Households that draw water from a rain tank, a cistern or a shallow well need mains-like pressure at taps, a shower and a garden hose. They need a floor-standing electric booster pump that starts when a tap opens and stops when it shuts. Once filled by hand, it must clear the air from its suction pipe itself. If the supply runs dry it must stop, show this, and wait for the user to reset it.

The pump stands in a cellar, shed or sheltered corner outdoors and handles clean, cold water. One person carries and installs it, onto tank brackets already on sale. It plugs into an ordinary household socket.

The maker builds pumps and their motors, 20,000 of this type a year. Its die-casting shop keeps one general-purpose aluminium alloy and no pure aluminium. Its moulding shop has no glass-filled PPE.

| Need | Target or limit |
|---|---|
| Head with the outlet shut | at least 50 m |
| Head at 60 L/min | at least 40 m |
| Pressure in the wet parts | 8 bar |
| Restart pressure at the outlet | 1.5 to 2.5 bar |
| Smallest draw that keeps it running | 3 L/min |
| Supply | 230 V, 50 Hz, at most 7.5 A |
| Length x width x height, without cord | 510 x 200 x 375 mm |
| Mass | at most 16.5 kg |
| Pipe connections | inlet G1 female, outlet G1 male |
| Bracket | two M8 bolts, 111 mm apart |
| Protection | IP44; with the pipes on, a 12 mm test finger can't reach rotating parts |

**Design reasoning**

**Fifty metres of head in a narrow box**

Head and width pull against each other. On 50 Hz a two-pole motor runs at about 2,760 rpm under load. A 108 mm impeller then has a tip speed of π × 0.108 × 46 = 15.6 m/s, and u²/2g is 12.4 m. Allowing 5% for losses leaves 11.8 m a stage, so five stages give 59 m.

A single impeller for just 50 m would need 108 × √(50/11.8) = 222 mm. With the same 50 mm for guide passages and casing it would be 272 mm wide, against a limit of 200. Four stages of 108 mm give only 47 m. I take five, each 25 mm long, on the motor's own shaft.

At 60 L/min I estimate 47 m. The vanes leave at 15 degrees through passages 3.5 mm high, which should hold shaft power to about 950 W at any flow. I size the motor for 1,000 W, or 1,000 / 289 rad/s = 3.5 N m. At the impellers the shaft is 12 mm with flats 10 apart. Taken as a 10 mm round it sees 18 MPa in torsion.

The brief asks for 8 bar. A cast-iron casing with a 5 mm wall has about 0.116 m² of skin and weighs 4.2 kg. In 1.5 mm stainless 304 the same skin weighs 1.4 kg. The whole pump comes to 14.6 kg with sheet, so iron would take it to 17.4 kg, over the limit. The casing is therefore deep-drawn, with generous radii and no undercuts, and its ports and plug bosses are turned and welded on. Hoop stress in the 158 mm barrel is 0.8 × 79 / 1.5 = 42 MPa, against a yield of about 210. The casing seals on a 160 mm bore at its flange, so the end load is 0.8 × π/4 × 160² = 16 kN, or 4 kN on each of four M8 screws. Tightened to 9 N m they hold about 5.6 kN each, but a scatter of 30% can leave 3.9 kN, and the joint may open. The torque must rise to about 14 N m, which leaves at least 6.1 kN. Welded pads 3 mm thick spread that load.

**Keeping the water in and getting the air out**

The suction port lies 49 mm above the shaft. Its lower lip is above the first impeller's eye, so the eye stays under water at rest. A 4.5 mm hole low in the inlet flange lets water return from the pressure side to the eye, where it picks up air and carries it to the discharge. A bent leaf of 0.25 mm spring stainless closes the hole once pressure builds, at an estimated 1.1 bar.

The stages are injection-moulded in PP-GF30, since glass-filled PPE isn't available. It creeps more, so I don't rely on the plastic staying tight. A 6 mm rubber ring squeezed to 4.5 presses the stack against the casing's shoulder and takes up its length tolerance. The shaft's shoulder stops the nut after the impeller hubs have been squeezed by 0.5 mm. A closed impeller can't be cored in one piece, so its front shroud is moulded separately and welded on ultrasonically. Stamped stainless wear rings float on the impeller necks to limit backflow.

**The motor in the alloy we have**

Frame, front support and rear shield are die-cast in A380 with machined seats. The stator core is 110 mm across and 100 long, and the rotor 64 mm, with a 0.35 mm air gap. The cage is cast into the rotor core from the same A380, which conducts at 23% of copper. I give it 18 bars of 45 mm² and end rings of 178 mm², and expect 8% slip cold. The front bearing, a 6203, takes the impellers' thrust; the rear is a 6202 on a wave washer.

**Knowing when to run**

A pressure switch alone would cycle on a small draw unless it had a tank. A 20 L tank kept within 200 mm would be 637 mm long, longer than the whole pump may be. I sense flow and pressure instead.

A check valve in the outlet duct carries a magnet in its stem. Its skirt fills the seat with 0.2 mm a side, so I expect 2.5 L/min to lift it 4 mm, which a Hall sensor on the board can read. Beside the duct, a 1 mm rolling diaphragm pushes a piston, also with a magnet, against a spring. The spring gives 15.3 N/mm and is compressed 10.5 mm with no pressure on the diaphragm. On 1,046 mm² of effective area the piston moves between 1.5 and 2.4 bar. The final test stores the reading at 1.9 bar as the restart point. No flow and no pressure means a dry supply: the board stops the motor and lights a lamp until the button is pressed. Its Hall sensors, relay and lamps aren't in the model yet.

The controller stands on the discharge stub and reaches back over the terminal box, so it adds no length. Tray and cover are moulded in flame-retardant PC-ABS, because they enclose mains parts. A dam and a bulkhead shield the board's mains end from spray, and holes drain the floor. The diaphragm's dry side vents through a spout to the outside, so a split shows as a drip.

Bearings, mechanical seal, capacitor, thermal protector, cord, gauge, magnets, O-rings and screws are bought.

**Order of assembly**

The wound stator is shrunk into the frame, and the rotor closed in between support and shield by four tie rods. Slinger, seal cover and shaft seal follow, then the rear disc and five stages, each built up on the shaft. A spanner on the tail flats holds the shaft for the nut, so the fan and cowl go on after it. Then come the inlet flange, the welded casing and the plugs. The terminal box is wired and closed. The union nipple, tray, check valve, water body, gauge and board follow, then the cover and last the outlet fitting.

**Against the brief**

- Head with the outlet shut: 59 m calculated. Warm, at the largest load, the motor may fall to about 2,690 rpm; even at that speed it would be 56 m. To be tested.
- Head at 60 L/min: 47 m estimated. To be tested.
- 8 bar: the barrel is sized for it, and the screws are once their torque is raised. The casing's nose has a flat band that bends, which the hoop figure doesn't cover, and the moulded water parts need proof too. Both stresses must be worked out before release. To be tested.
- Restart pressure: set at 1.9 bar on every pump. To be tested.
- Smallest draw: 2.5 L/min estimated. To be tested.
- Current: 6.5 A expected. To be tested.
- Size: met, 463 x 174 x 335 mm, measured over the cowl's ribs, against 510 x 200 x 375.
- Mass: met, 14.6 kg against 16.5.
- Connections: met, G1 female in and G1 male out.
- Bracket: met, two 9 mm slots 111 mm apart.
- Test finger: met. The widest way in is the 10.7 mm gap between cowl and frame, and the finger is 12 mm.
- IP44: the foam joints are squeezed by about a third. The tray's 5 mm drain holes would let in the 1 mm test wire, so they need a finer mesh. To be tested.
- Clearing air and stopping when dry: to be tested.

Four weak spots stay open. The A380 cage costs speed and heat compared with pure aluminium; if the windings run too hot, the cores must be longer. At shut-off a diffuser may dish by 0.85 mm toward its impeller; the gap is 2.5 mm as designed and perhaps 1.8 clamped and under pressure. What creep adds is to be worked out, and the disc thickened if they could touch. The diaphragm may stretch by about 60% at shut-off, so it needs a life test, and a fabric ply if it fails. PP-GF30 will creep under lasting load, so the threaded water joints have hard stops and captive O-rings, and a steel hoop keeps the outlet socket from splitting; the water body's long-term strength has yet to be calculated.

design.py (build123d, millimetres) builds the pieces and their assembly, and ends with product, the parts list, where each made piece names the folder of its shop programs. Its other words: bodies: what moves as one, the first standing still; joins: how the copies of a body hold; joints: a tree, each at 0 in the pose drawn; after: joints that move first; holds_by: the pair that keeps a setting, or hand, or load; stops: copies that meet at the end of a range; springs: their two ends; cables: drawn only; order: each copy with the way it comes from, and how far; show: about six seconds of the product at work; along: threaded on before the wire is fixed; yearly: how many are made in a year; spec: the ratings, loads, sizes and flows of such a product; harnesses: wires and cables with their ends, holds and runs, cut to length. Part 1 of 3:

FILE: design.py
"""Self-priming five-stage centrifugal pump, 1 kW, with pressure controller."""
import functools
import math

from build123d import *


# Layout: x = 0 lies in the flange joint. Pieces on the shaft have z along it and y up.
AXIS_H, SUCTION_H, STUB_H = 94, 143, 196
SUCTION_X, STUB_X, FILL_X, DRAIN_R = 221, 55, 176, 54
G1, G1_PITCH, G114, G134 = 33.25, 2.309, 41.91, 53.75  # ISO 228 G1, G1 1/4 and G1 3/4
G38, G38_PITCH = 16.66, 1.337  # ISO 228 G3/8
G18, G18_PITCH = 9.73, 0.907  # ISO 228 G1/8
LAND = 2.9  # the length without draft in the fan's press seat

# Casing
SHEET = 1.5
CASING_R, NOSE_R, SHOULDER_X, NOSE_X = 79, 73.5, 157.5, 194.5
NOSE_ROWS = [(-78, 11, 3.5, 12), (0, 13, 0, 0), (78, 17, 0, 14)]  # y, half the band, its set-back, the dome behind it
FLANGE_W, FLANGE_BOW, FLANGE_CORNER, BOLT_SQUARE, PAD_T = 153, 10.5, 15, 129, 3
SOCKET_D, PORT_BORE, SOCKET_L, BOSS_D, BOSS_L, BOSS_RIM, BOSS_H = 37, 30.5, 30, 22, 8, 26, 2
PORT_SEAT, FLARE_R, SOCKET_FOOT = 42, 6, NOSE_X + 0.5 - SUCTION_X
SOCKET_FLARE, STUB_FLARE = SOCKET_FOOT + 5.5, AXIS_H + CASING_R - STUB_H + 5.5
STUB_COLLAR = [(PORT_SEAT / 2, -2), (SOCKET_D / 2, -5)]  # the flat seat of a G1 port
COVER_R, COVER_T, COVER_TOP, SEAT_D, SEAT_X = 77.2, 2, 15, 26, -17
FACE_X, CENTRING_R = SHEET - COVER_T, COVER_R - COVER_T - 0.1

# Stages
STAGES, STAGE_L, STACK_X, STAGE_R, STAGE_WALL, STAGE_ROOF, SPIGOT = 5, 25, 22, 65, 3, 4, 1.5
IMPELLER_R, NECK_R, HUB_R, VANE_Z, VANE_H, EXIT_H, DISC = 54, 20, 9, 13, 4.5, 3.5, 2
WEAR_R, WEAR_T, FLOAT, RETURN_H = 24.5, 1.5, 1.1, 6  # FLOAT: how far the stages may lie off the shaft
CUSHION, CUSHIONED = (139, 6), 4.5  # the rubber ring that clamps the stack with 650 N, and its fitted thickness
NECK_H = STAGE_L - VANE_Z - VANE_H + 0.7
LEAF_T, LEAF_W, LEAF_SPAN, LEAF_R, LEAF_ANGLE, LEAF_ROOT, LEAF_FREE = 0.25, 7.5, 22, 70.2, 6, 4, 22
STACK_END = STACK_X + STAGES * STAGE_L

# Motor
FRAME_FRONT, FRAME_REAR, FRAME_R = -42, -177, 58.5
FINS, FIN_PITCH, FIN_R = 11, 8.6, 67.5
TIE_W, TIE_H, LUG_T = 97, 9 * FIN_PITCH, 7
STATOR_R, ROTOR_R, AIR_GAP, CORE_X, CORE_L, SLOTS, HEAD_L = 55, 32, 0.35, -167, 100, 24, 28
CORE_END, REGISTER_R, CORES_MEET = CORE_X + CORE_L, 54.25, -85  # both cores are pressed up to shoulders
BARS, BAR_R, BAR_FOOT, SKEW, END_RING = 18, ROTOR_R - 0.55, 21.2, 360 / SLOTS, 9  # 1.55 T in the teeth, 1.7 T in the yoke
LOCK_X, NOTCH_R = -100, 53.5
FRONT_BEARING, REAR_BEARING = (17, 40, 12), (15, 35, 11)  # ISO 15 sizes 6203 and 6202
REAR_SHOULDER, WAVE_H, SHIELD_END, FAN_X, SHAFT_END = -188, 1.7, -205, -209, -225
BODY_D, COLLAR_D, SEAL_D, DRIVE_D, DRIVE_AF, TAIL_D, TAIL_AF, TAIL_SLOT = 20, 22, 15, 12, 10, 14, 12, (1.6, 2)
FAN_HUB, GROOVE_D, GROOVE_W = 12.5, 13.4, 1.1  # groove for a DIN 471 circlip 14 x 1
DRIVE_X, THREAD_X, SHAFT_TIP = STACK_X - 5, STACK_END - 0.5, STACK_END + 15  # the shoulder stops the nut before the hubs are crushed
FRONT_SEAT = FRONT_BEARING[1]  # the wave washer and the impellers' thrust keep this bearing on its shoulder
REAR_SEAT = REAR_SHOULDER - REAR_BEARING[2] - WAVE_H
FOOT_SPAN, FOOT_SLOT, FOOT_X, PROP_X, PROP_H = 111, 9, -11, -142, AXIS_H - FIN_R
COWL_FRONT, COWL_END, COWL_R, COWL_RIBS, COWL_SCREW_X = -161.5, -239, 71, 36, -170

# Terminal box; heights from the shaft
BOX_X, BOX_L, BOX_W, BOX_FLOOR, BOX_RIM, LID_H, LID_FLANGE = -105.5, 111, 96, 58, 82, 42, 6
FOAM, RIM_GAP, SLEEVE_D = 3, 2, 6.5  # free and fitted thickness of the foam gaskets; sleeves stop the lid's screws
BOX_SCREWS = [(49.5, -42), (49.5, 42), (-49.5, 0)]
ENTRY_XS, ENTRY_Z, PAD_Y = (-134.5, -104.5), 69, 51.5
CAPACITOR_D, CAPACITOR_L, CAPACITOR_AT = 45, 71, (-146, -21, 83)
STRIP_AT, STRIP_PITCH, EARTH_AT, WINDOW_AT = (-92, 26, 72), 8, (-70, 38, 68), (-60, 0)
CHIMNEY_X, CHIMNEY_D, CHIMNEY_H, TRAY_SCREWS = -125, 23, 11, [(-107, -18), (-107, 18)]
PAD_X, PAD_FREE, PAD_FITTED = -107, 8, 5.5  # the foam over the capacitor
CORD_D, PLUG_L = 6.6, 62

# Controller; its pieces have their origin in the middle of the stub's face
WALL, SEAM_Z, JOINT = 2.5, 41, 2.2
CASE_X, CASE_L, CASE_W, CASE_BOW, TAIL_END, TAIL_W, WAIST_R = -30, 133, 136, 4, -198, (64, 78), 12
ROOF = [(60, 97), (-31, 97, 15), (-104, 123.5, 110), (-165, 102, 70), (-210, 63)]
LABEL_X, LABEL_L, LABEL_W = -131, 48, 50
SEAM = [(60, 0), (-106, 0, 20), (-178, 19, 20), (-230, 19)]
FLOOR_Z, SUMP_Z, TAIL_Z, SUMP_X = 25, 5, 28, -32
BULKHEAD_X, DAM_X, DRAINS = -88.7, -102, [(-44, -52), (-44, 52), (-88, 0)]
CASE_SCREWS = [(CASE_X + i * 59.5, j * 61) for i in (-1, 1) for j in (-1, 1)]
POD_AT, POD_L, POD_W, POD_Z, GAUGE_AT, GAUGE_Z = (-19, -42), 95, 29.5, 106.5, (-18, 50), 107
BUTTON_AT, LIGHTS = (11, -42), [(-45, -42), (-31, -42)]
CHAMBER_X, CHAMBER_Z, CHAMBER_BOLTS, CAP_L, CAP_FLANGE, STROKE = -48, 46, 30.5, 46, 6, 6
PISTON_R, CAP_R, MEMBRANE, VENT_Z, PORT_Y, EAR = 15.5, 21, 1, -8.3, 30, 14
PISTON_END = 4 - CAP_L + STROKE
OUTLET_Z = 139
VALVE_Z, GASKET, SKIRT, LIFT, DUCT_STEP = 9.5, 1.5, 5.5, 10, 36
LIP_Z, NUT_TOP, UNION_D, PLATE_T = 5.5, 22, 40, 4
BODY_SCREWS = [(x, s * y) for x, y in ((-3, 36), (23, 27.5)) for s in (-1, 1)]
DUCT_FOOT, POPPET_Z, MAGNET_Z, STEM_L = 10, VALVE_Z + GASKET, 34, 51
FITTING_Z, WELL_Z = ROOF[0][1] + 1.5, SEAM_Z + JOINT + RIM_GAP + 3
HOOP_D, HOOP_T, HOOP_H, FITTING_L = 54, 2, 7, 17
VALVE_SPRING = {"wire": 1.1, "outer": 30.6, "active_coils": 2.5, "free_length": 31, "fitted_length": DUCT_STEP - POPPET_Z - 2.5}
PRESSURE_SPRING = {"wire": 3, "outer": 24, "active_coils": 5, "free_length": 53, "fitted_length": CAP_L - 3.5}  # 1.55 to 2.4 bar over the stroke
BOARD_Z, BOARD_T = 66, 1.6
BOARD_OUTLINE = [(-152, -25), (-86, -25), (-86, -54), (26, -54), (26, -20), (-16, -20), (-16, -32), (-62, -32), (-62, 25), (-152, 25)]
BOARD_SCREWS = [(-147, -20), (-147, 20), (-78, -46), (20.5, -48.5)]

UP = (Align.CENTER, Align.CENTER, Align.MIN)
CUT = Mode.SUBTRACT


def outline(*corners):
    """A polygon; a third number rounds that corner."""
    with BuildSketch() as sketch:
        Polygon(*[c[:2] for c in corners], align=None)
        for u, v, radius in (c for c in corners if len(c) == 3):
            fillet(sketch.vertices().sort_by_distance((u, v, 0))[0], radius)
    return sketch.sketch


def turned(*corners, at=Location(), mode=Mode.ADD):
    """Revolves a half section of (r, z) corners."""
    return add(at * Solid.revolve(Plane.XZ * outline(*corners).face(), 360, Axis.Z), mode=mode)


def prism(sketch, z0, z1, draft=0.0, at=Location(), mode=Mode.ADD):
    """Extrudes a sketch from z0 to z1, narrowing by the draft."""
    solid = Solid.extrude(sketch.face(), (0, 0, abs(z1 - z0)))
    if draft:
        solid = solid.draft(solid.faces().sort_by(Axis.Z)[1:-1], Plane.XY, draft)
    return add(at * Pos(0, 0, z0) * (solid if z1 > z0 else solid.mirror(Plane.XY)), mode=mode)


def peg(d, z0, z1, draft=0.0, at=Location(), mode=Mode.ADD):
    """A round boss or hole, d across at z0, narrowing by the draft toward z1."""
    tip = d / 2 - abs(z1 - z0) * math.tan(math.radians(draft))
    return turned((0, z0), (d / 2, z0), (tip, z1), (0, z1), at=at, mode=mode)


def rounded(length, width, radius=0.0, bow=0.0, inset=0.0):
    """A rectangle with round corners, whose sides may bow out."""
    with BuildSketch() as sketch:
        Rectangle(length + 4 * bow - 2 * inset, width + 4 * bow - 2 * inset)
        for k in range(4 if bow else 0):
            reach, chord = (width, length) if k % 2 else (length, width)
            r = chord ** 2 / (8 * bow) + bow / 2
            with Locations(Rot(0, 0, 90 * k + 180) * Pos(r - reach / 2 - bow, 0)):
                Circle(r - inset, mode=Mode.INTERSECT)
        if radius:
            fillet(sketch.vertices(), radius - inset)
    return sketch.sketch


def polar(r, degrees):
    return r * math.cos(math.radians(degrees)), r * math.sin(math.radians(degrees))


def vane(thickness, *spots):
    """A curved blade through three (r, degrees) spots."""
    with BuildSketch() as sketch:
        SlotArc(Edge.make_three_point_arc(*[polar(*s) for s in spots]), thickness)
    return sketch.sketch


def facing(point, way):
    return Plane(point, z_dir=way).location


def on_axis(x, y=0.0, z=0.0):
    return Pos(x, y, AXIS_H + z) * Plane.YZ.location


ALONG_X, ACROSS = Plane.YZ.location, Plane.XZ.location  # z along +x, z along -y
TIES = [(i * TIE_W / 2, j * TIE_H / 2) for i in (-1, 1) for j in (-1, 1)]
BOLTS = [(i * BOLT_SQUARE / 2, j * BOLT_SQUARE / 2) for i in (-1, 1) for j in (-1, 1)]


def flange(inset=0.0):
    return rounded(FLANGE_W, FLANGE_W, FLANGE_CORNER, FLANGE_BOW, inset)


def flatted(d, across_flats):
    with BuildSketch() as sketch:
        Circle(d / 2)
        Rectangle(across_flats, d, mode=Mode.INTERSECT)
    return sketch.sketch


def octagon(across_flats, turn):
    return outline(*[polar(across_flats / 2 / math.cos(math.pi / 8), 45 * k + turn) for k in range(8)])


def make_ring(bore, outside, height):
    with BuildPart() as ring:
        Cylinder(outside / 2, height, align=UP)
        Hole(bore / 2)
    return ring.part


# ---------------------------------------------------------------- pump end

@functools.cache
def casing_form(inset):
    """All that lies within the casing's outer skin (0) or inner skin (SHEET)."""
    with BuildPart() as nose:  # a dome with a flat upright band for the suction socket and the drain
        for y, band, back, drop in NOSE_ROWS:
            tip, edge = NOSE_X - back - inset, band - inset / 3
            side = [(edge, tip - 0.3 - drop / 30), (edge + 20, tip - drop - 3.5), (58, tip - drop - 9.5), (78, tip - drop - 17 - inset / 5)]
            with BuildSketch(Plane.XZ.offset(-y)):
                with BuildLine():
                    crown = Spline(*[(-x, z) for x, z in side[::-1]], (0, tip), *side)
                    Polyline(crown @ 1, (78, 140), (-78, 140), crown @ 0)
                make_face()
        loft()
        peg(2 * (NOSE_R - inset), SHOULDER_X - 10, NOSE_X + 10, mode=Mode.INTERSECT)
        fillet(nose.edges().filter_by(GeomType.BSPLINE), 6 - inset)
    r, top, out, hollow = CASING_R - inset, SHOULDER_X - inset * math.tan(math.pi / 8), 2 * SHEET - inset, SHEET + inset
    with BuildPart() as form:
        prism(flange(inset), -7, out)
        fillet(form.edges().group_by(Axis.Z)[-1], out)
        turned((0, 0), (r + 2.6 + hollow, 0), (r + 2.6 + hollow, out), (r + 2.5, out, hollow), (r + 2.5, 10 - 0.4 * inset, out),
               (r, 13 - 0.4 * inset, hollow), (r, top, out + 2), (NOSE_R - inset, top + CASING_R - NOSE_R, hollow + 1), (NOSE_R - inset, top + 8), (0, top + 8))
        add(nose.part)
    return form.part


def make_casing():
    with BuildPart() as casing:
        add(casing_form(0))
        add(casing_form(SHEET), mode=CUT)
        peg(SOCKET_D + 0.2, NOSE_X - 12, NOSE_X + 2, at=Pos(0, SUCTION_H - AXIS_H), mode=CUT)
        peg(BOSS_D + 0.2, NOSE_X - 12, NOSE_X + 2, at=Pos(0, -DRAIN_R), mode=CUT)
        peg(PORT_BORE, 60, 90, at=facing((0, 0, STUB_X), (0, 1, 0)), mode=CUT)
        peg(BOSS_D + 0.2, 60, 90, at=facing((0, 0, FILL_X), (0, 1, 0)), mode=CUT)
        with Locations(*BOLTS):
            Hole(4.5)
    return casing.part


def make_corner_pad():
    """Spreads a casing screw's 4 kN along the casing's wall; z = 0 on the flange."""
    edge = BOLT_SQUARE / 2 + 8.5
    with BuildPart() as pad:
        with BuildSketch() as plan:
            add(outline((0, 0), (edge, 0), (edge, edge, 8.5), (0, edge)))
            Circle(CASING_R + 4, mode=CUT)
            fillet(plan.vertices().sort_by_distance((0, 0, 0))[:2], 1.6)
            with Locations(BOLTS[-1]):
                Circle(4.25, mode=CUT)
        extrude(amount=PAD_T)
    return pad.part


def port(flare):
    """G1 port, its face on z = 0. The flared foot is turned on it, not drawn from the casing"""
    r, foot = SOCKET_D / 2, flare - FLARE_R
    with BuildPart() as tube:
        turned((G1 / 2, 0), (r - 0.3, 0), (r, -0.3), (r, foot, FLARE_R), (r + 7, foot), (r + 7, -SOCKET_L), (PORT_BORE / 2, -SOCKET_L), (PORT_BORE / 2, -20), (G1 / 2, -20))
        peg(PORT_SEAT, 0, -SOCKET_L, mode=Mode.INTERSECT)
    return tube.part


def make_suction_socket():
    with BuildPart() as socket:
        add(port(SOCKET_FLARE))
        add(Pos(0, 0, SOCKET_FOOT - 5) * make_ring(SOCKET_D, PORT_SEAT + 2, 5), mode=CUT)
    return socket.part


def make_discharge_stub():
    """The same port, with a saddle that sits on the casing."""
    with BuildPart() as stub:
        add(port(STUB_FLARE))
        turned((G1 / 2 + 1, 0), (PORT_SEAT / 2, 0), *STUB_COLLAR)
        peg(2 * CASING_R, -30, 30, at=Pos(0, 0, AXIS_H - STUB_H) * ALONG_X, mode=CUT)
    return stub.part


def make_plug_boss():
    """The rim rests on the casing and lifts the plug's seat, z = 0, clear of the weld."""
    with BuildPart() as boss:
        turned((G38 / 2, 0), (BOSS_RIM / 2, 0), (BOSS_RIM / 2, -BOSS_H), (BOSS_D / 2, -BOSS_H), (BOSS_D / 2, -BOSS_L), (G38 / 2, -BOSS_L))
    return boss.part


def make_plug():
    """G3/8 with a cross-slotted head and an O-ring groove under it."""
    r = G38 / 2
    with BuildPart() as plug:
        turned((r, -BOSS_L), (r, 1.4), (10.6, 1.4), (10.6, 0), (12.2, 0), (12.1, 2.5), (11.6, 3), (11.4, 7, 1), (0, 8), (0, 3), (5.3, 3), (5.6, -BOSS_L))
        with PolarLocations(0, 2, 45, 180):
            prism(rounded(26, 2.4), 9, 5.5, 2, mode=CUT)
        with PolarLocations(0, 4):
            prism(outline((4, 0, 0.5), (9.5, -4.6, 0.6), (9.5, 4.6, 0.6)), 9, 5.5, 2, mode=CUT)
    return plug.part


def cover_skin(inset):
    """Half section of the dished seal cover's wet side (0) or dry side (COVER_T), from the axis to the rim."""
    out, hollow = 2 * COVER_T - inset, COVER_T + inset
    return [(0, SEAT_X - inset), (SEAT_D / 2 + inset, SEAT_X - inset, hollow), (SEAT_D / 2 + inset, -7 - inset, out), (43 + 0.34 * inset, -7 - inset, 73 + inset),
            (71.5 + 0.34 * inset, COVER_TOP - inset, out), (COVER_R - inset, COVER_TOP - inset, out), (COVER_R - inset, SHEET - inset, hollow), (130, SHEET - inset)]


def make_seal_cover():
    with BuildPart() as cover:
        turned(*cover_skin(0), *cover_skin(COVER_T)[::-1])
        prism(flange(3.2), -20, 20, mode=Mode.INTERSECT)
        Hole(9)
        with Locations(*BOLTS):
            Hole(4.5)
    return cover.part


def spigot(z):
    """Centres the next stage; its notches key that stage (at +x) and its diffuser (at -x)."""
    r = STAGE_R - STAGE_WALL - 0.2
    with BuildPart() as ring:
        turned((r - 2, z), (r, z), (r, z + SPIGOT), (r - 2, z + SPIGOT))
        prism(rounded(2 * STAGE_R, 2.8), z, z + SPIGOT, mode=CUT)
    return ring.part


def make_rear_disc():
    """Water leaves through the middle, flushes the seal and passes out between the ribs"""
    with BuildPart() as disc:
        peg(2 * STAGE_R, 0, -STAGE_WALL, 1)
        Hole(NECK_R + 2)
        with PolarLocations(CUSHION[0] / 2 - 17.6, 12):
            prism(rounded(36, 4), 0, COVER_TOP + 1 - STACK_X, 1)
        with PolarLocations(CASING_R - SHEET - 6, 12):  # fingers bear on the cushion and centre the stack
            for z in (COVER_TOP + CUSHIONED - STACK_X, 4):
                prism(rounded(11.7, 4), 0, z, 1)
        with PolarLocations(40, 12):
            prism(rounded(30, 3), 0, -14, 1)
        add(spigot(0))
    return disc.part


def make_stage_body():
    """Its roof bears one stage's pressure, and is sunk for the wear ring."""
    bore, seat, roof = STAGE_R - STAGE_WALL, STAGE_L - STAGE_WALL, STAGE_L - STAGE_ROOF
    with BuildPart() as body:
        turned((bore, 0), (STAGE_R, 0), (STAGE_R - 0.3, STAGE_L), (NECK_R + FLOAT, STAGE_L), (NECK_R + FLOAT + 0.1, seat),
               (WEAR_R + 2, seat), (WEAR_R + 6, roof), (bore - 0.3, roof, 0.5))
        prism(rounded(3.9, 2.95), roof + 1, 0, 0.6, at=Pos(bore - 0.25, 0))
        add(spigot(STAGE_L))
    return body.part


def make_diffuser():
    """Guide vanes round the impeller on the front, return vanes on the back.
    Ribs tie these to a hub, so that the stage's pressure doesn't dish the disc into the impeller."""
    bore, vanes, inner_end = HUB_R + FLOAT, 7, 88
    with BuildPart() as diffuser:
        peg(113, RETURN_H, RETURN_H + 2.5, 1)
        with PolarLocations(0, vanes):
            prism(vane(2.2, (56.1, 0), (57.7, 17), (60.45, 34)), RETURN_H, STAGE_L - STAGE_ROOF, 0.6)
            prism(vane(2.2, (54, 40), (40, 72), (22.5, inner_end)), RETURN_H, 0, 1)
        with PolarLocations(17.5, vanes, inner_end):
            prism(rounded(13, 3, 1), RETURN_H, 2.7, 1)
        turned((bore, RETURN_H), (bore + 0.1, 1.5), (bore + 2.3, 1.5), (bore + 3.5, RETURN_H))
        prism(rounded(10, 2.5), RETURN_H, 0, 0.6, at=Pos(-56.6, 0))
        Hole(bore)
    return diffuser.part


VANE, VANES, TONGUE = [(22, -8), (35, -55), (52, -105)], 6, 1  # a 15 degree exit keeps the shaft power to 1 kW at any flow


def make_impeller():
    """Hub, back disc and six backward-curved vanes; the hubs space the stages."""
    back = VANE_Z - DISC
    with BuildPart() as impeller:
        turned((0, 0), (HUB_R - 0.15, 0), (HUB_R, back), (IMPELLER_R, back), (IMPELLER_R, VANE_Z + VANE_H - EXIT_H), (NECK_R, VANE_Z), (HUB_R, VANE_Z, 3),
               (HUB_R - 0.2, STAGE_L), (0, STAGE_L))
        with PolarLocations(0, VANES):
            prism(vane(2, *VANE), VANE_Z, VANE_Z + VANE_H + TONGUE, 1)
        for end in (0, STAGE_L):
            prism(flatted(DRIVE_D + 0.06, DRIVE_AF + 0.06), back, end, -0.55, mode=CUT)
    return impeller.part


def make_shroud():
    with BuildPart() as shroud:
        turned((NECK_R - DISC, 0, 2.5), (IMPELLER_R, 0), (IMPELLER_R, DISC), (NECK_R + 0.08, DISC, 0.5), (NECK_R, NECK_H), (NECK_R - DISC - 0.1, NECK_H))
        with PolarLocations(0, VANES):
            prism(vane(1.95, *VANE), 0, 0.3, mode=CUT)
            prism(vane(1.45, *VANE), 0, TONGUE, mode=CUT)  # shear joint: the weld melts 0.2 off each flank
    return shroud.part


def make_wear_ring():
    """Floats on the impeller's neck; the stage's pressure seats it on the stage body's wall."""
    return make_ring(2 * NECK_R + 0.45, 2 * WEAR_R, WEAR_T)


RETURN_HOLE = (4.5, 0, 8, 1)  # across, from, to, draft
LEAF_SEAT = Rot(0, 0, -9) * Pos(-LEAF_SPAN / 2, -math.sqrt(LEAF_R ** 2 - LEAF_SPAN ** 2 / 4))


def make_inlet_flange():
    """Parts suction from pressure. A hood turns the priming water from the return hole inward, onto the tip of a heart that leads it round both sides to the eye."""
    bore = CASING_R - SHEET
    cone = SHOULDER_X - SHEET * math.tan(math.pi / 8) - STACK_END - SPIGOT  # where the casing's 45 degree shoulder begins
    with BuildPart() as plate:
        turned((NECK_R + 1, -SPIGOT), (WEAR_R + 1, -SPIGOT), (WEAR_R + 1, 0), (STAGE_R - STAGE_WALL, 0), (STAGE_R - STAGE_WALL, -SPIGOT), (STAGE_R - 0.5, -SPIGOT),
               (STAGE_R - 0.5, 0), (bore - 0.2, 0), (bore - 0.25, 3), (bore - 2.35, 3), (bore - 2.45, cone + 2.45), (bore - 4, cone + 4),
               (bore - 4.9, cone + 4), (bore - 5, 3), (NECK_R + 1.1, 3))
        prism(rounded(3.5, 2.5), 0, -SPIGOT, at=Pos(STAGE_R - STAGE_WALL - 0.25, 0))
        for side in (1, -1):
            prism(vane(2.5, (55, -90 + 0.5 * side), (48, -90 + 50 * side), (48, -90 + 105 * side)), 3, 33, 0.6)
            prism(rounded(2.6, 14), 3, 26, 0.6, at=Pos(side * (BOSS_D / 2 + 1.4), 61.5))  # a fork round the fill boss keys the stack
        prism(vane(2.5, (40, 195), (28, 270), (40, 345)), 3, 33, 0.6)
        with BuildPart():  # hoop and ribs lead the stack's 11 kN into the casing's shoulder
            turned((STAGE_R - 3, 3), (STAGE_R, 3), (STAGE_R - 0.3, 29), (STAGE_R - 2.7, 29))
            prism(rounded(44, 30), 30, 22, 3, at=Pos(0, STAGE_R), mode=CUT)
        prism(rounded(11, 9.6, 1), 3, 12.2, 1, at=Pos(0, -68.2))
        prism(rounded(10, 7.6, 2), 3, 26, 0.6, at=Pos(0, -67.2))
        prism(rounded(5.4, 10, 1), 30, 3, 0.6, at=Pos(0, 6.2 - LEAF_R), mode=CUT)
        with PolarLocations(68.5, 24):
            prism(rounded(9.4, 2.5), 3, 12, 1)
        for side in (1, -1):
            peg(1.6, 0, -1.3, at=LEAF_SEAT * Pos(8, side * (LEAF_W / 2 + 1)))  # keep the leaf over its hole
        peg(6.5, 3, 8.5, 1, at=LEAF_SEAT)
        peg(1.7, 0, 7, at=LEAF_SEAT, mode=CUT)
        peg(*RETURN_HOLE, at=Pos(0, -LEAF_R), mode=CUT)
    return plate.part


def make_priming_leaf():
    """Stands off the return hole, unloaded, until about 1.1 bar shuts it."""
    dx, dz = polar(LEAF_FREE, LEAF_ANGLE)
    nx, nz = polar(LEAF_T, LEAF_ANGLE + 90)
    with BuildPart() as leaf:
        prism(outline((-LEAF_ROOT, 0), (LEAF_ROOT, 0, 3 + LEAF_T), (LEAF_ROOT + dx, dz), (LEAF_ROOT + dx + nx, dz + nz), (LEAF_ROOT + nx / 2, LEAF_T, 3), (-LEAF_ROOT, LEAF_T)),
              -LEAF_W / 2, LEAF_W / 2, at=ACROSS)
        Hole(1.2)
    return leaf.part


def make_seal_washer():
    return make_ring(DRIVE_D + 0.15, 24, 2.5)


def make_slinger():
    return make_ring(SEAL_D - 1, 30, 2)


# ---------------------------------------------------------------- motor

SHAFT_STEPS = [(TAIL_D, SHAFT_END), (REAR_BEARING[0] + 0.01, REAR_SEAT + 0.7), (BODY_D - 0.6, REAR_SHOULDER), (BODY_D + 0.04, CORE_X - 2), (COLLAR_D, CORE_END),
               (FRONT_BEARING[0] + 0.01, FRAME_FRONT), (SEAL_D, FRAME_FRONT + 13), (DRIVE_D, DRIVE_X), (8, THREAD_X), (0, SHAFT_TIP)]  # diameter, and where it begins
SHAFT_LEADS = [(*SHAFT_STEPS[1], 1), (*SHAFT_STEPS[3], 1), (SHAFT_STEPS[5][0], SHAFT_STEPS[6][1], -1), (SEAL_D, DRIVE_X, -2)]  # seat, its edge, the lead-in's length
LEAD_SLOPE = 0.3
SHAFT_FLATS = [(DRIVE_AF, THREAD_X + 4, STACK_X), (TAIL_AF, SHAFT_END - 4, FAN_X)]  # across the flats, open end, run-out


def make_shaft():
    with BuildPart() as shaft:
        for (d, start), (_, end) in zip(SHAFT_STEPS, SHAFT_STEPS[1:]):
            peg(d, start, end)
        chamfer(shaft.edges().group_by(Axis.Z)[0] + shaft.edges().group_by(Axis.Z)[-1], 0.8)
        for d, edge, length in SHAFT_LEADS:
            turned((d / 2 - LEAD_SLOPE * abs(length), edge), (d / 2 + 1, edge), (d / 2 + LEAD_SLOPE * abs(length), edge + 2 * length), mode=CUT)
        prism(rounded(BODY_D, TAIL_SLOT[0]), SHAFT_END, SHAFT_END + TAIL_SLOT[1], mode=CUT)  # a screwdriver frees a stuck seal
        add(Pos(0, 0, FAN_X - FAN_HUB - GROOVE_W) * make_ring(GROOVE_D, BODY_D, GROOVE_W), mode=CUT)
        for side in (1, -1):
            for across, start, end in SHAFT_FLATS:
                prism(rounded(6.1, abs(end - start) + 6, 3), -10, 10, at=Pos(side * (across + 6.1) / 2, 0, (start + end) / 2) * ACROSS, mode=CUT)
    return shaft.part


def lantern():
    """The room between seal cover and bearing wall."""
    return [(0, -26), (55.5, -26, 4), (71.8, -3, 4), (72.5, 9), (0, 9)]


def make_support(stock=0.0):
    """Flange, lantern, front bearing housing and foot; with stock, the raw casting."""
    seat, floor, centring = FRONT_SEAT / 2, FRAME_FRONT + FRONT_BEARING[2], CENTRING_R
    with BuildPart() as foot:
        prism(outline((40, -AXIS_H), (75, -AXIS_H), (74, -AXIS_H + 6.8, 1.5), (40, -AXIS_H + 6.8, 1.5)), FOOT_X, -38, 1)
        loft([Pos(0, 0, FOOT_X) * outline((70, -90), (74, -90), (73.5, -68), (70, -68)),
              Pos(0, 0, -28) * outline((70.6, -89.6), (73.4, -89.6), (73.3, -87), (70.6, -87))])
        prism(rounded(3.8, 4.4), -4.5, FOOT_X, 1, at=Pos(71.1, -69.7))
        prism(rounded(4.5, 14), FOOT_X + 1, -36, 1, at=Pos(43.5, -83))  # inner gusset
        prism(rounded(4.9, 42), -4.5, -36, 1, at=Pos(43.5, -59))
        half = FOOT_SLOT / 2
        prism(outline((half, -21, 4.4), (-half, -21, 4.4), (-half - 0.5, -45), (half + 0.5, -45)), 80, 100, at=Pos(FOOT_SPAN / 2, 0) * ACROSS, mode=CUT)
    with BuildPart() as support:
        prism(flange(1.9), FOOT_X, FACE_X + stock, 1.5)
        with GridLocations(115, 1, 2, 1):
            prism(rounded(35, 26), FOOT_X, FOOT_X + 3.5, 1.5, at=Pos(0, 13 - AXIS_H))
        prism(flange(5.4), FOOT_X, -5, 3, mode=CUT)
        turned((0, 8), (centring + stock, 8), (centring + 1.6 * stock, FACE_X), (78, -4), (59.8, -27, 5), (59, FRAME_FRONT - stock),
               (REGISTER_R - 0.02 + 1.4 * stock, FRAME_FRONT - stock), (REGISTER_R - 0.02 + stock, FRAME_FRONT - 4), (52.7, FRAME_FRONT - 4), (52.3, -29.5, 2),
               (seat + 4.6, -29.5, 2), (seat + 4, FRAME_FRONT), (seat - stock, FRAME_FRONT), (seat - 2 * stock, floor - stock), (16, floor - stock), (15.8, floor + 1), (0, floor + 1))
        add(foot.part)
        add(foot.part.mirror(Plane.YZ))
        with Locations((-67, -AXIS_H - 1.5), (67, -AXIS_H - 1.5)):  # arches under the feet
            turned((0, -39), (6, -39), (5.5, FOOT_X), (5.7, FOOT_X + 5), (0, FOOT_X + 5), mode=CUT)
        with Locations(*BOLTS):
            peg(16, -4, -16, 2)
            peg(8 - 4 * stock, -17, 1, 3 * stock, mode=CUT)
        with Locations(*TIES):
            peg(10.5, -14, FRAME_FRONT - stock, 1)
            peg(3.9, FRAME_FRONT - 1, FRAME_FRONT + 14, 1, mode=CUT)
            if not stock:
                peg(5, FRAME_FRONT, FRAME_FRONT + 12, mode=CUT)
                peg(4.2, FRAME_FRONT, FRAME_FRONT + 14.5, mode=CUT)
        turned(*lantern(), mode=CUT)
        peg(18.4, -30, -25, 3, mode=CUT)
        peg(8, -32, -10, 1.5, at=Pos(0, -65.5), mode=CUT)  # drains the lantern
    return support.part


def box_well():
    """The room in the terminal box's base, with its bosses and the window for the winding's leads."""
    with BuildPart() as well:
        prism(rounded(BOX_L, BOX_W, 6, inset=3.2), BOX_RIM, BOX_FLOOR, 2, at=Pos(BOX_X, 0))
        fillet(well.edges().group_by(Axis.Z)[0], 1)
        with Locations(*[(BOX_X + x, y) for x, y in BOX_SCREWS]):
            peg(11, BOX_FLOOR, BOX_RIM, 2, mode=CUT)
            peg(4.15, BOX_RIM, BOX_RIM - 19, 0.8)
        peg(10, BOX_FLOOR, EARTH_AT[2], 3, at=Pos(EARTH_AT[:2]), mode=CUT)
        prism(rounded(7, 22, 3), BOX_FLOOR, STRIP_AT[2], 2.5, at=Pos(STRIP_AT[:2]), mode=CUT)
        with BuildPart(mode=CUT):  # saddles for the largest can that is sold as this size
            for along in (0, CAPACITOR_L):
                prism(rounded(9, 26, 1.5), BOX_FLOOR, BOX_FLOOR + 9, 3, at=Pos(CAPACITOR_AT[0] + along, CAPACITOR_AT[1]))
            peg(CAPACITOR_D + 1, -0.6, CAPACITOR_L + 0.6, at=Pos(CAPACITOR_AT) * Pos(0, 0, 0.5) * ALONG_X, mode=CUT)
        prism(rounded(9.5, 36, 3), BOX_FLOOR + 0.5, 48, 3, at=Pos(WINDOW_AT))
    return well.part


def frame_bore(stock):
    waist = [(STATOR_R - 3.6 * stock, CORES_MEET)] if stock else [(STATOR_R, CORE_END), (REGISTER_R, CORE_END)]
    mouth = [(STATOR_R - 0.6 * stock, FRAME_REAR - 1)] if stock else [(STATOR_R + 2 * LEAD_SLOPE, FRAME_REAR - 1), (STATOR_R, FRAME_REAR + 1)]
    return [(0, FRAME_REAR - 1), *mouth, *waist, (REGISTER_R - 0.6 * stock, FRAME_FRONT + 1), (0, FRAME_FRONT + 1)]


def make_frame(stock=0.0):
    """Finned tube with the terminal box's base; x runs along the shaft. With stock, the raw casting."""
    with BuildPart() as side:
        for k in range(FINS):
            z = (k - FINS // 2) * FIN_PITCH
            tip = math.sqrt(FIN_R ** 2 - z * z)
            prism(outline((tip - 24, z - 1.5), (tip + 2, z - 0.8), (tip + 2, z + 0.8), (tip - 24, z + 1.5)), FRAME_REAR, FRAME_FRONT, at=ALONG_X)
        turned((0, FRAME_REAR + 1), (50, FRAME_REAR + 1), (FIN_R, FRAME_REAR + 2, 2), (FIN_R, -53, 6), (50, -50.2), (0, -50.2), at=ALONG_X, mode=Mode.INTERSECT)
        peg(8.5, 56, COWL_R - 2, 2, at=facing((COWL_SCREW_X, 0, 0), (0, 1, 0)))
        prism(outline((ENTRY_XS[0] - 14, 55), (ENTRY_XS[1] + 15, 55), (ENTRY_XS[1] + 15, BOX_RIM - 0.2, 8), (ENTRY_XS[0] - 14, BOX_RIM - 0.2, 8)),
              -BOX_W / 2, -PAD_Y, 3, at=ACROSS)
    with BuildPart() as frame:
        peg(2 * FRAME_R, FRAME_REAR - stock, BOX_X + BOX_L / 2, at=ALONG_X)
        peg(2 * FRAME_R, BOX_X + BOX_L / 2, FRAME_FRONT + stock, 1.5, at=ALONG_X)
        with BuildPart():
            x, y = BOX_L / 2, BOX_W / 2
            prism(outline((-x, -y, 4), (x, -y, 4), (x, y, 4), (-x, y, 4), (-x - 0.48, 0)), 53, BOX_RIM, at=Pos(BOX_X, 0))
            prism(outline((-60, 55), (0, 53.5), (60, 55), (60, 90), (-60, 90)), FRAME_REAR, FRAME_FRONT, at=ALONG_X, mode=Mode.INTERSECT)
        add(side.part)
        add(side.part.mirror(Plane.XZ))
        prism(outline((0, -56), (2, -57), (1.3, -FIN_R), (-1.3, -FIN_R), (-2, -57)), PROP_X, -53, at=ALONG_X)  # keel
        with Locations((PROP_X, 0), (LOCK_X, 0)):
            peg(12, -56, -FIN_R)
            peg(3.2, -FIN_R, 9 - FIN_R, 1.5, mode=CUT)
        add(box_well(), mode=CUT)
        turned(*frame_bore(stock), at=ALONG_X, mode=CUT)
        for s in (1, -1):
            used, spare = [facing((x, s * PAD_Y, ENTRY_Z), (0, -s, 0)) for x in ENTRY_XS]
            peg(22.5, 0, 1.5, 5, at=used, mode=CUT)
            peg(16 - 4 * stock, 0, 8, 6 * stock, at=used, mode=CUT)  # M16 x 1.5 cable entry
            turned((0, 0), (11.2, 0), (11, 1.5), (8, 1.5), (7.6, 5), (0, 5), at=spare, mode=CUT)  # knock-out
            prism(outline((-4, -9), (4, -9), (1.3, 0, 12), (4, 9), (-4, 9), (-1.3, 0, 12)), s * PAD_Y, s * (PAD_Y - 2), at=Pos(sum(ENTRY_XS) / 2, 0, ENTRY_Z) * ACROSS, mode=CUT)
        if not stock:
            for point, way, d, core, depth in FRAME_TAPS:
                peg(d, 0, depth, at=facing(point, way), mode=CUT)
                peg(core, 0, depth + 1.5, at=facing(point, way), mode=CUT)
    return frame.part


FRAME_TAPS = [*[((BOX_X + x, y, BOX_RIM), (0, 0, -1), 5, 4.2, 10) for x, y in BOX_SCREWS], (EARTH_AT, (0, 0, -1), 4, 3.3, 8),
              *[((STRIP_AT[0], STRIP_AT[1] + s * STRIP_PITCH / 2, STRIP_AT[2]), (0, 0, -1), 2.5, 2.05, 7) for s in (1, -1)],
              ((PROP_X, 0, -FIN_R), (0, 0, 1), 4, 3.3, 8.5), ((LOCK_X, 0, -FIN_R), (0, 0, 1), 5, 4.2, 14.5),
              *[((COWL_SCREW_X, s * (COWL_R - 2), 0), (0, -s, 0), 3, 2.5, 8) for s in (1, -1)]]  # mouth, way, thread, tap drill, depth


def make_rear_shield(stock=0.0):
    seat, face, lug = REAR_BEARING[1] / 2, FRAME_REAR + stock, FRAME_REAR - LUG_T
    with BuildPart() as shield:
        turned((53, FRAME_REAR + 4), (STATOR_R - 0.02 + stock, FRAME_REAR + 4), (STATOR_R - 0.02 + 1.4 * stock, face), (FRAME_R, face), (FRAME_R - 0.2, lug), (56, lug, 0.8),
               (55, SHIELD_END, 6), (7.7, SHIELD_END), (7.5, REAR_SEAT - 1), (13.4, REAR_SEAT - 1), (13.5, REAR_SEAT + stock), (seat - 2 * stock, REAR_SEAT + stock),
               (seat - stock, REAR_SHOULDER), (seat + 4, REAR_SHOULDER), (seat + 4.7, SHIELD_END + 3, 2), (51.9, SHIELD_END + 3, 3))
        for x, y in TIES:
            prism(rounded(13, 13, 4.5), face, lug, 2, at=Pos(x, y) * Rot(0, 0, math.degrees(math.atan2(y, x))) * Pos(-1.2, 0))
            peg(6, lug, face, 2, at=Pos(x, y), mode=CUT)
        with GridLocations(1, 122, 1, 2):
            prism(rounded(3.5, 14.6), face, -196, 1.5)  # keep the cowl off the fan
    return shield.part


def stator_slot(liner=0.0):
    r, back = ROTOR_R + AIR_GAP + 1.2 + liner, 42.8 - liner
    return outline((r, -2.75 + liner), (back, -3.95 + liner, 2), (back, 3.95 - liner, 2), (r, 2.75 - liner))


def make_stator_core():
    with BuildPart() as core:
        with BuildSketch():
            Circle(STATOR_R + 0.045)
            Circle(ROTOR_R + AIR_GAP, mode=CUT)
            with PolarLocations(0, SLOTS, 180 / SLOTS):
                add(stator_slot(), mode=CUT)
            with PolarLocations(ROTOR_R + 1, SLOTS, 180 / SLOTS):
                Rectangle(3, 2.2, mode=CUT)
            with Locations((0, -NOTCH_R - 2)):
                Rectangle(5.4, 4, mode=CUT)  # a set screw keeps the core when the frame is hot
        extrude(amount=CORE_L)
    return core.part


def winding(slots, inner, outer):
    with BuildPart() as coils:
        for k in slots:
            prism(stator_slot(0.05), -3, CORE_L + 3, at=Rot(0, 0, (k + 0.5) * 360 / SLOTS))
        for near, far in ((-3, -HEAD_L), (CORE_L + 3, CORE_L + HEAD_L)):
            turned((inner, near), (outer, near), (outer, far, 2), (inner, far, 2))
    return coils.part


def make_main_winding():
    return winding([k for k in range(SLOTS) if 2 <= k % 12 < 10], 38.4, 48)


def make_start_winding():
    return winding([k for k in range(SLOTS) if not 2 <= k % 12 < 10], 33.4, 38.2)


def rotor_bar():
    """Drop-shaped, and skewed by one stator slot."""
    section = outline((BAR_FOOT, -1.55, 1.8), (BAR_R, -3.35, 2.7), (BAR_R, 3.35, 2.7), (BAR_FOOT, 1.55, 1.8))
    return Solid.extrude_linear_with_rotation(section.face(), (0, 0, 0), (0, 0, CORE_L), SKEW)


def make_rotor_core():
    with BuildPart() as core:
        add(make_ring(BODY_D, 2 * ROTOR_R, CORE_L))
        with PolarLocations(0, BARS):
            add(rotor_bar(), mode=CUT)
    return core.part


def make_rotor_cage():
    with BuildPart() as cage:
        with PolarLocations(0, BARS):
            add(rotor_bar())
        for near, far in ((0, -END_RING), (CORE_L, CORE_L + END_RING)):
            turned((11.5, near), (ROTOR_R - 0.2, near), (ROTOR_R - 0.7, far, 1), (12, far, 1))
    return cage.part


def make_fan():
    """z points away from the motor."""
    with BuildPart() as fan:
        turned((0, 0), (54, 0), (54, 2.5), (10, 2.5, 1), (9.7, FAN_HUB), (0, FAN_HUB))
        with PolarLocations(40, 9):
            prism(rounded(42, 2), 0, 20, 0.6)
        turned((62, 8), (62, 21), (46, 21), mode=CUT)
        for start, end, draft in ((0, LAND, 0), (LAND, 20, -0.55)):
            prism(flatted(TAIL_D - 0.09, TAIL_AF - 0.09), start, end, draft, mode=CUT)
    return fan.part


def cowl_skin(inset):
    return [(0, COWL_FRONT), (COWL_R + 0.5 - inset, COWL_FRONT), (COWL_R - inset, -192, 60), (COWL_R - 3.5 - inset, COWL_END + inset, 17 - inset), (0, COWL_END + inset)]


def make_cowl():
    with BuildPart() as ribs:
        with PolarLocations(0, COWL_RIBS):
            prism(outline((40, -1.5), (76, -2.2), (76, 2.2), (40, 1.5)), -200, COWL_END - 4, 0.6)
        turned((0, -200), (COWL_R - 0.7, -200), (COWL_R - 1.1, COWL_END - 2.5, 15), (0, COWL_END - 2.5), mode=Mode.INTERSECT)
    with BuildPart() as cowl:
        turned(*cowl_skin(0))
        add(ribs.part)
        with BuildPart():  # the stepped band at the mouth
            turned((0, COWL_FRONT), (COWL_R + 2, COWL_FRONT), (COWL_R + 1.75, -189, 0.5), (0, -189))
            with PolarLocations(COWL_R, 4, 45):
                prism(rounded(30, 20), -191, -179, 3, mode=CUT)
        turned(*cowl_skin(2.3), mode=CUT)
        with PolarLocations(0, COWL_RIBS, 180 / COWL_RIBS):
            prism(outline((40, -1.7), (65.5, -3), (65.5, 3), (40, 1.7)), COWL_END - 3, -215, 0.6, mode=CUT)
        with PolarLocations(27, COWL_RIBS // 2):
            prism(rounded(18, 3.6, 1.5), COWL_END, COWL_END + 3, 1, mode=CUT)
        peg(7.5, COWL_END, COWL_END + 3, 1, mode=CUT)  # reaches the shaft's slot
        peg(3.4, -80, 80, at=facing((0, 0, COWL_SCREW_X), (1, 0, 0)), mode=CUT)
    return cowl.part


def make_prop():
    with BuildPart() as prop:
        turned((6, 0), (8.5, 0), (7, PROP_H, 1), (2.25, PROP_H), (2.25, PROP_H - WALL), (4.6, PROP_H - WALL))
    return prop.part


CHIMNEY = Pos(CHIMNEY_X - BOX_X, 0)


def lid_form(inset):
    with BuildPart() as form:
        prism(rounded(BOX_L, BOX_W, 9, inset=inset + 0.8), 0, LID_H - inset, 2)
        fillet(form.edges().group_by(Axis.Z)[-1], 4.5 - inset)
        for x, y in BOX_SCREWS:
            prism(rounded(22, 22 if y else 12, 5, inset=-inset), LID_H, 0 if inset else LID_FLANGE, 1, at=Pos(x * 1.1, y * 1.12), mode=CUT)
    return form.part


def make_terminal_lid():
    """Origin in the middle of its rim."""
    can_top = CAPACITOR_AT[2] + CAPACITOR_D / 2 - BOX_RIM - RIM_GAP
    tray = STUB_H + TAIL_Z - AXIS_H - BOX_RIM - RIM_GAP
    with BuildPart() as lid:
        add(lid_form(0))
        prism(rounded(BOX_L, BOX_W, 4), 0, LID_FLANGE, 1)
        with BuildPart():  # grip ribs
            with GridLocations(3.8, 1, 21, 1):
                prism(rounded(2.8, BOX_W), LID_FLANGE, LID_H - 1, 0.6)
            prism(outline((-47.7, LID_FLANGE), (47.7, LID_FLANGE), (46.8, LID_H - 1, 3), (-46.8, LID_H - 1, 3)), -50, 50, at=ALONG_X, mode=Mode.INTERSECT)
        peg(CHIMNEY_D, LID_H, LID_H + CHIMNEY_H, 1, at=CHIMNEY)
        add(lid_form(WALL), mode=CUT)
        peg(16, LID_H - 4, LID_H + CHIMNEY_H, at=CHIMNEY, mode=CUT)  # M16 x 1.5 for the link's gland
        for along in (-21, -9, 9, 21):  # ribs press the foam on the capacitor
            prism(rounded(2, 20), LID_H - WALL, can_top + PAD_FITTED, 0.6, at=Pos(PAD_X - BOX_X + along, CAPACITOR_AT[1]))
        with Locations(*[(x - BOX_X, y) for x, y in TRAY_SCREWS]):  # blind bosses carry the controller's tail
            peg(10, LID_H - 1, tray, 1)
            peg(9, LID_H - 1, tray - 13.5, 1)
            peg(3.5, tray, tray - 11.5, 0.6, mode=CUT)
        with Locations(*BOX_SCREWS):
            peg(SLEEVE_D + 0.3, LID_FLANGE, 0, 0.6, mode=CUT)
    return lid.part


def make_capacitor_pad():
    with BuildPart() as pad:
        prism(rounded(50, 20, 2), 0, PAD_FREE)
    return pad.part


def make_box_gasket():
    with BuildPart() as gasket:
        with BuildSketch() as opening:
            RectangleRounded(BOX_L - 8, BOX_W - 8, 2)
            with Locations(*BOX_SCREWS):
                Circle(6.5, mode=CUT)
        prism(rounded(BOX_L + 0.6, BOX_W + 0.6, 4), 0, FOAM)
        prism(opening.sketch, 0, FOAM, mode=CUT)
        with Locations(*BOX_SCREWS):
            Hole(SLEEVE_D / 2)
    return gasket.part


# ---------------------------------------------------------------- controller

def under(line, lift=0.0):
    """All that lies under a side view's line of (x, z) corners."""
    side = outline((line[0][0], -60), *[(c[0], c[1] + lift, *c[2:]) for c in line], (line[-1][0], -60))
    return Solid.extrude(Pos(0, 120) * ACROSS * side.face(), (0, -240, 0))


def case_plan(inset):
    return Pos(CASE_X, 0) * rounded(CASE_L, CASE_W, 7, CASE_BOW, inset)


def whole_plan(inset):
    """The case, and the tail that blends into it."""
    rear, front = TAIL_W[0] / 2 - inset, TAIL_W[1] / 2 - inset
    with BuildSketch() as plan:
        add(case_plan(inset))
        add(outline((TAIL_END + inset, rear, 12 - inset), (TAIL_END + inset, -rear, 12 - inset), (-70, -front), (-70, front)))
        fillet([plan.vertices().sort_by_distance((CASE_X - CASE_L / 2, s * front, 0))[0] for s in (1, -1)], WAIST_R + inset)
    return plan.sketch


@functools.cache
def cover_form(inset):
    with BuildPart() as form:
        prism(whole_plan(inset), SEAM_Z, 125, 1)
        add(under(ROOF, -1.1 * inset), mode=Mode.INTERSECT)
        if not inset:
            roof = [f for f in form.faces() if f.normal_at().Z > 0.5]
            fillet([e for e in form.edges() if sum(e in f.edges() for f in roof) == 1], 4.5)
            with BuildPart(mode=CUT):  # the rating label's recess
                prism(rounded(LABEL_L, LABEL_W, 2), 120, 90, at=Pos(LABEL_X, 0))
                add(under(ROOF, -0.5), mode=CUT)
        with BuildPart() as pod:
            prism(rounded(POD_L, POD_W, POD_W / 2 - 0.5, inset=inset), 90, POD_Z - inset, 3, at=Pos(POD_AT))
            fillet(pod.edges().group_by(Axis.Z)[-1], 1.5)
        prism(rounded(POD_L, POD_W, POD_W / 2 - 0.5, inset=1 - inset), POD_Z - inset, 115, -10, at=Pos(POD_AT), mode=CUT)  # its rear end sinks into the slope
        turned((0, 90), (16 - inset, 90), (15.5 - inset, GAUGE_Z - inset, 1.5 - inset / 2), (0, GAUGE_Z - inset), at=Pos(GAUGE_AT))
        if inset:
            with Locations(*CASE_SCREWS):
                peg(12.6, 125, SEAM_Z, 0.6, mode=CUT)
            with BuildPart(mode=CUT):  # this bulkhead and the tray's dam keep spray from the mains end
                prism(rounded(2.6, 113.6), 116, 52, 0.55, at=Pos(BULKHEAD_X, 0))
                prism(rounded(10, 54), 50, BOARD_Z + 4.5, 1, at=Pos(BULKHEAD_X, 0), mode=CUT)
    return form.part


def rim_band(inset, height):
    with BuildPart() as band:
        prism(whole_plan(inset), SEAM_Z, 75, 1)
        add(under(SEAM, SEAM_Z + height), mode=Mode.INTERSECT)
    return band.part


def make_cover():
    with BuildPart() as cover:
        add(cover_form(0))
        add(rim_band(-1.7, JOINT + RIM_GAP + 2.3))
        add(rim_band(-0.5, JOINT + RIM_GAP), mode=CUT)
        add(cover_form(WALL), mode=CUT)
        add(under(SEAM, SEAM_Z), mode=CUT)
        with Locations(*CASE_SCREWS):
            peg(7.7, 125, WELL_Z, 0.6, mode=CUT)
            peg(3.2, WELL_Z, SEAM_Z, mode=CUT)
        peg(HOOP_D + 1, 100, 90, 1, mode=CUT)
        peg(19, POD_Z, 90, at=Pos(BUTTON_AT), mode=CUT)
        turned((0, 100), (11, 100), (11, GAUGE_Z - 1), (13, GAUGE_Z - 1), (13, GAUGE_Z), (0, GAUGE_Z), at=Pos(GAUGE_AT), mode=CUT)
        with Locations(*LIGHTS):
            peg(3, 110, 90, mode=CUT)
    return cover.part


@functools.cache
def tray_form(inset):
    with BuildSketch() as sump_plan:
        add(case_plan(inset))
        split(bisect_by=Plane.YZ.offset(SUMP_X + 0.5 - inset), keep=Keep.BOTTOM)
        fillet(sump_plan.vertices().group_by(Axis.X)[-1], 7 - inset)
    with BuildPart() as form:
        prism(whole_plan(inset), 66, SUMP_Z, 1)
        add(under([(60, FLOOR_Z), (-60, FLOOR_Z), (-70, TAIL_Z), (-210, TAIL_Z)], inset), mode=CUT)
        with BuildPart() as sump:
            prism(sump_plan.sketch, 66, SUMP_Z + inset, 1)
            fillet(sump.edges().group_by(Axis.Z)[0], 4 - inset)
        if inset:
            with Locations(*CASE_SCREWS):
                peg(14.5, 0, 66, 0.6, mode=CUT)
            for width, top in ((120, SEAM_Z + JOINT - 0.6), (74, BOARD_Z - 2)):
                prism(rounded(2.2, width), TAIL_Z, top, 0.6, at=Pos(DAM_X, 0), mode=CUT)
    return form.part

def make_tray():
    top = SEAM_Z + JOINT
    with BuildPart() as tray:
        add(tray_form(0))
        add(under(SEAM, top), mode=Mode.INTERSECT)
        add(tray_form(WALL), mode=CUT)
        for x, y in BOARD_SCREWS:  # hollow posts
            floor = TAIL_Z if x < -100 else SUMP_Z if x < -30 else FLOOR_Z
            peg(6.5, BOARD_Z, floor + 1, -2, at=Pos(x, y))
            peg(3, BOARD_Z - 12, floor - 1, -2, at=Pos(x, y), mode=CUT)
            peg(2.4, BOARD_Z, BOARD_Z - 9.5, 0.6, at=Pos(x, y), mode=CUT)
        with Locations(*CASE_SCREWS):
            peg(6, top, top + RIM_GAP, 1)  # the cover is screwed down onto these
            peg(2.4, top + RIM_GAP, top - 9.5, 0.6, mode=CUT)
            turned((0, 0), (5, 0), (4.6, top - WALL), (3.1, top - WALL), (3, top - 12), (0, top - 12), mode=CUT)
        for x, y, z in (*[(x, y, DUCT_STEP + SLOPE * abs(y)) for x, y in BODY_SCREWS], (GAUGE_AT[0] + EAR, GAUGE_AT[1], CHAMBER_Z - PLATE_T / 2)):
            peg(9.5, FLOOR_Z + 1, z, 1, at=Pos(x, y))
            peg(3.5, z, FLOOR_Z + 1, 0.6, at=Pos(x, y), mode=CUT)
        peg(G134 + 0.8, FLOOR_Z, FLOOR_Z + WALL, mode=CUT)
        for d, (x, y) in ((CHIMNEY_D + 2, (CHIMNEY_X, 0)), *[(5.5, at) for at in TRAY_SCREWS]):
            peg(d, TAIL_Z, TAIL_Z + WALL, at=Pos(x - STUB_X, y), mode=CUT)
        for d, at in ((7.5, (CHAMBER_X + VENT_Z, 0)), *[(5, at) for at in DRAINS]):  # leaks and condensate run out below
            peg(d, SUMP_Z, SUMP_Z + WALL, at=Pos(at), mode=CUT)
    return tray.part


def make_rim_gasket():
    """Foam that follows the stepped joint of tray and cover"""
    z = SEAM_Z + JOINT - (FOAM - RIM_GAP) / 2
    with BuildPart() as gasket:
        with BuildSketch(Plane.XY.offset(SEAM_Z)):
            add(whole_plan(0))
            add(whole_plan(3.4), mode=CUT)
            with Locations(*CASE_SCREWS):
                Circle(6.3)
                Circle(3.1, mode=CUT)
        extrude(amount=30)
        add(under(SEAM, z + FOAM), mode=Mode.INTERSECT)
        add(under(SEAM, z), mode=CUT)
    return gasket.part


def make_union_nipple():
    """Screws down hard on the stub, over a captive O-ring. Its top is the check valve's seat and a spigot for the water body"""
    r, top = UNION_D / 2, DUCT_FOOT + 5.3
    with BuildPart() as nipple:
        turned((12.6, -15), (G1 / 2, -15), (G1 / 2, 1.5), (19.3, 1.5), (19.3, 0), (20.9, 0), (21, LIP_Z), (21, DUCT_FOOT), (r, DUCT_FOOT), (r, top - 2.4), (r - 0.2, top, 0.5),
               (17.9, top), (17.7, 6), (15.5, 6), (15.3, VALVE_Z), (12.8, VALVE_Z), (12.2, VALVE_Z - 0.6))
        with BuildPart():  # the collar's flats take a spanner while the nut hangs down the stub
            prism(flatted(50.2, 46), LIP_Z, DUCT_FOOT, 0.6)
            Hole(r + 0.5)
        with PolarLocations(16.6, 12):
            prism(rounded(3.6, 2.2), 6, VALVE_Z - 0.8, 1)
    return nipple.part


def make_union_nut():
    """Draws the water body's foot hard onto the nipple's collar."""
    with BuildPart() as nut:
        turned((21.3, 1), (31, 1, 2.5), (31.3, NUT_TOP), (G134 / 2, NUT_TOP), (G134 / 2, LIP_Z, 0.8), (21.3, LIP_Z))
        prism(octagon(60, 22.5), NUT_TOP, 0, 0.6, mode=Mode.INTERSECT)
    return nut.part


CHAMBER = Pos(CHAMBER_X, 0, CHAMBER_Z) * ALONG_X  # z = 0 on the chamber's flange, +z toward the duct
CHAMBER_FLANGE, SLOPE = 4.3, 0.01
NUT_SEATS = [(x, y, CHAMBER_FLANGE - SLOPE * abs(x)) for x, y in (polar(CHAMBER_BOLTS, 60 * k) for k in range(6))]
GAUGE_PORT, VENT = facing((GAUGE_AT[0], 0, CHAMBER_Z), (0, 1, 0)), Pos(0, 0, VENT_Z) * ACROSS


def water_rooms():
    """Valve room, riser and diaphragm chamber."""
    with BuildPart() as valve:
        r = UNION_D / 2
        turned((0, DUCT_FOOT), (r + 2.25, DUCT_FOOT), (r + 1.95, DUCT_FOOT + 0.6), (r + 1.95, DUCT_FOOT + 3.4), (r + 1.1, DUCT_FOOT + 3.4), (r + 0.85, DUCT_STEP), (0, DUCT_STEP))
        with PolarLocations(r + 1.7, 6):
            prism(rounded(3.5, 2.5), DUCT_STEP, DUCT_FOOT + 3.4, 0.6, mode=CUT)  # ribs centre it on the nipple
        peg(4, DUCT_STEP, DUCT_STEP + 2.5, 3, at=Pos(polar(17.3, 146)))  # cores the root of the gauge port
    with BuildPart() as riser:
        r = G114 / 2
        turned((0, FITTING_Z), (r + 1.85, FITTING_Z), (r + 1.55, FITTING_Z - 0.5), (r + 1.55, FITTING_Z - 3), (r, FITTING_Z - 3), (r, FITTING_Z - FITTING_L - 1.5),
               (12.9, 70), (12.3, DUCT_STEP), (0, DUCT_STEP))
    with BuildPart() as chamber:
        turned((0, 0), (CAP_R + 0.5, 0), (CAP_R + 0.2, 8, 1.5), (6.5, 8), (6, -CHAMBER_X), (0, -CHAMBER_X), at=Rot(0, 0, 90))
        with PolarLocations(12.5, 6):
            prism(rounded(7, 2.5), 8, 2 + MEMBRANE, 1, mode=CUT)  # ribs stop the diaphragm
    return valve.part, riser.part, CHAMBER * chamber.part
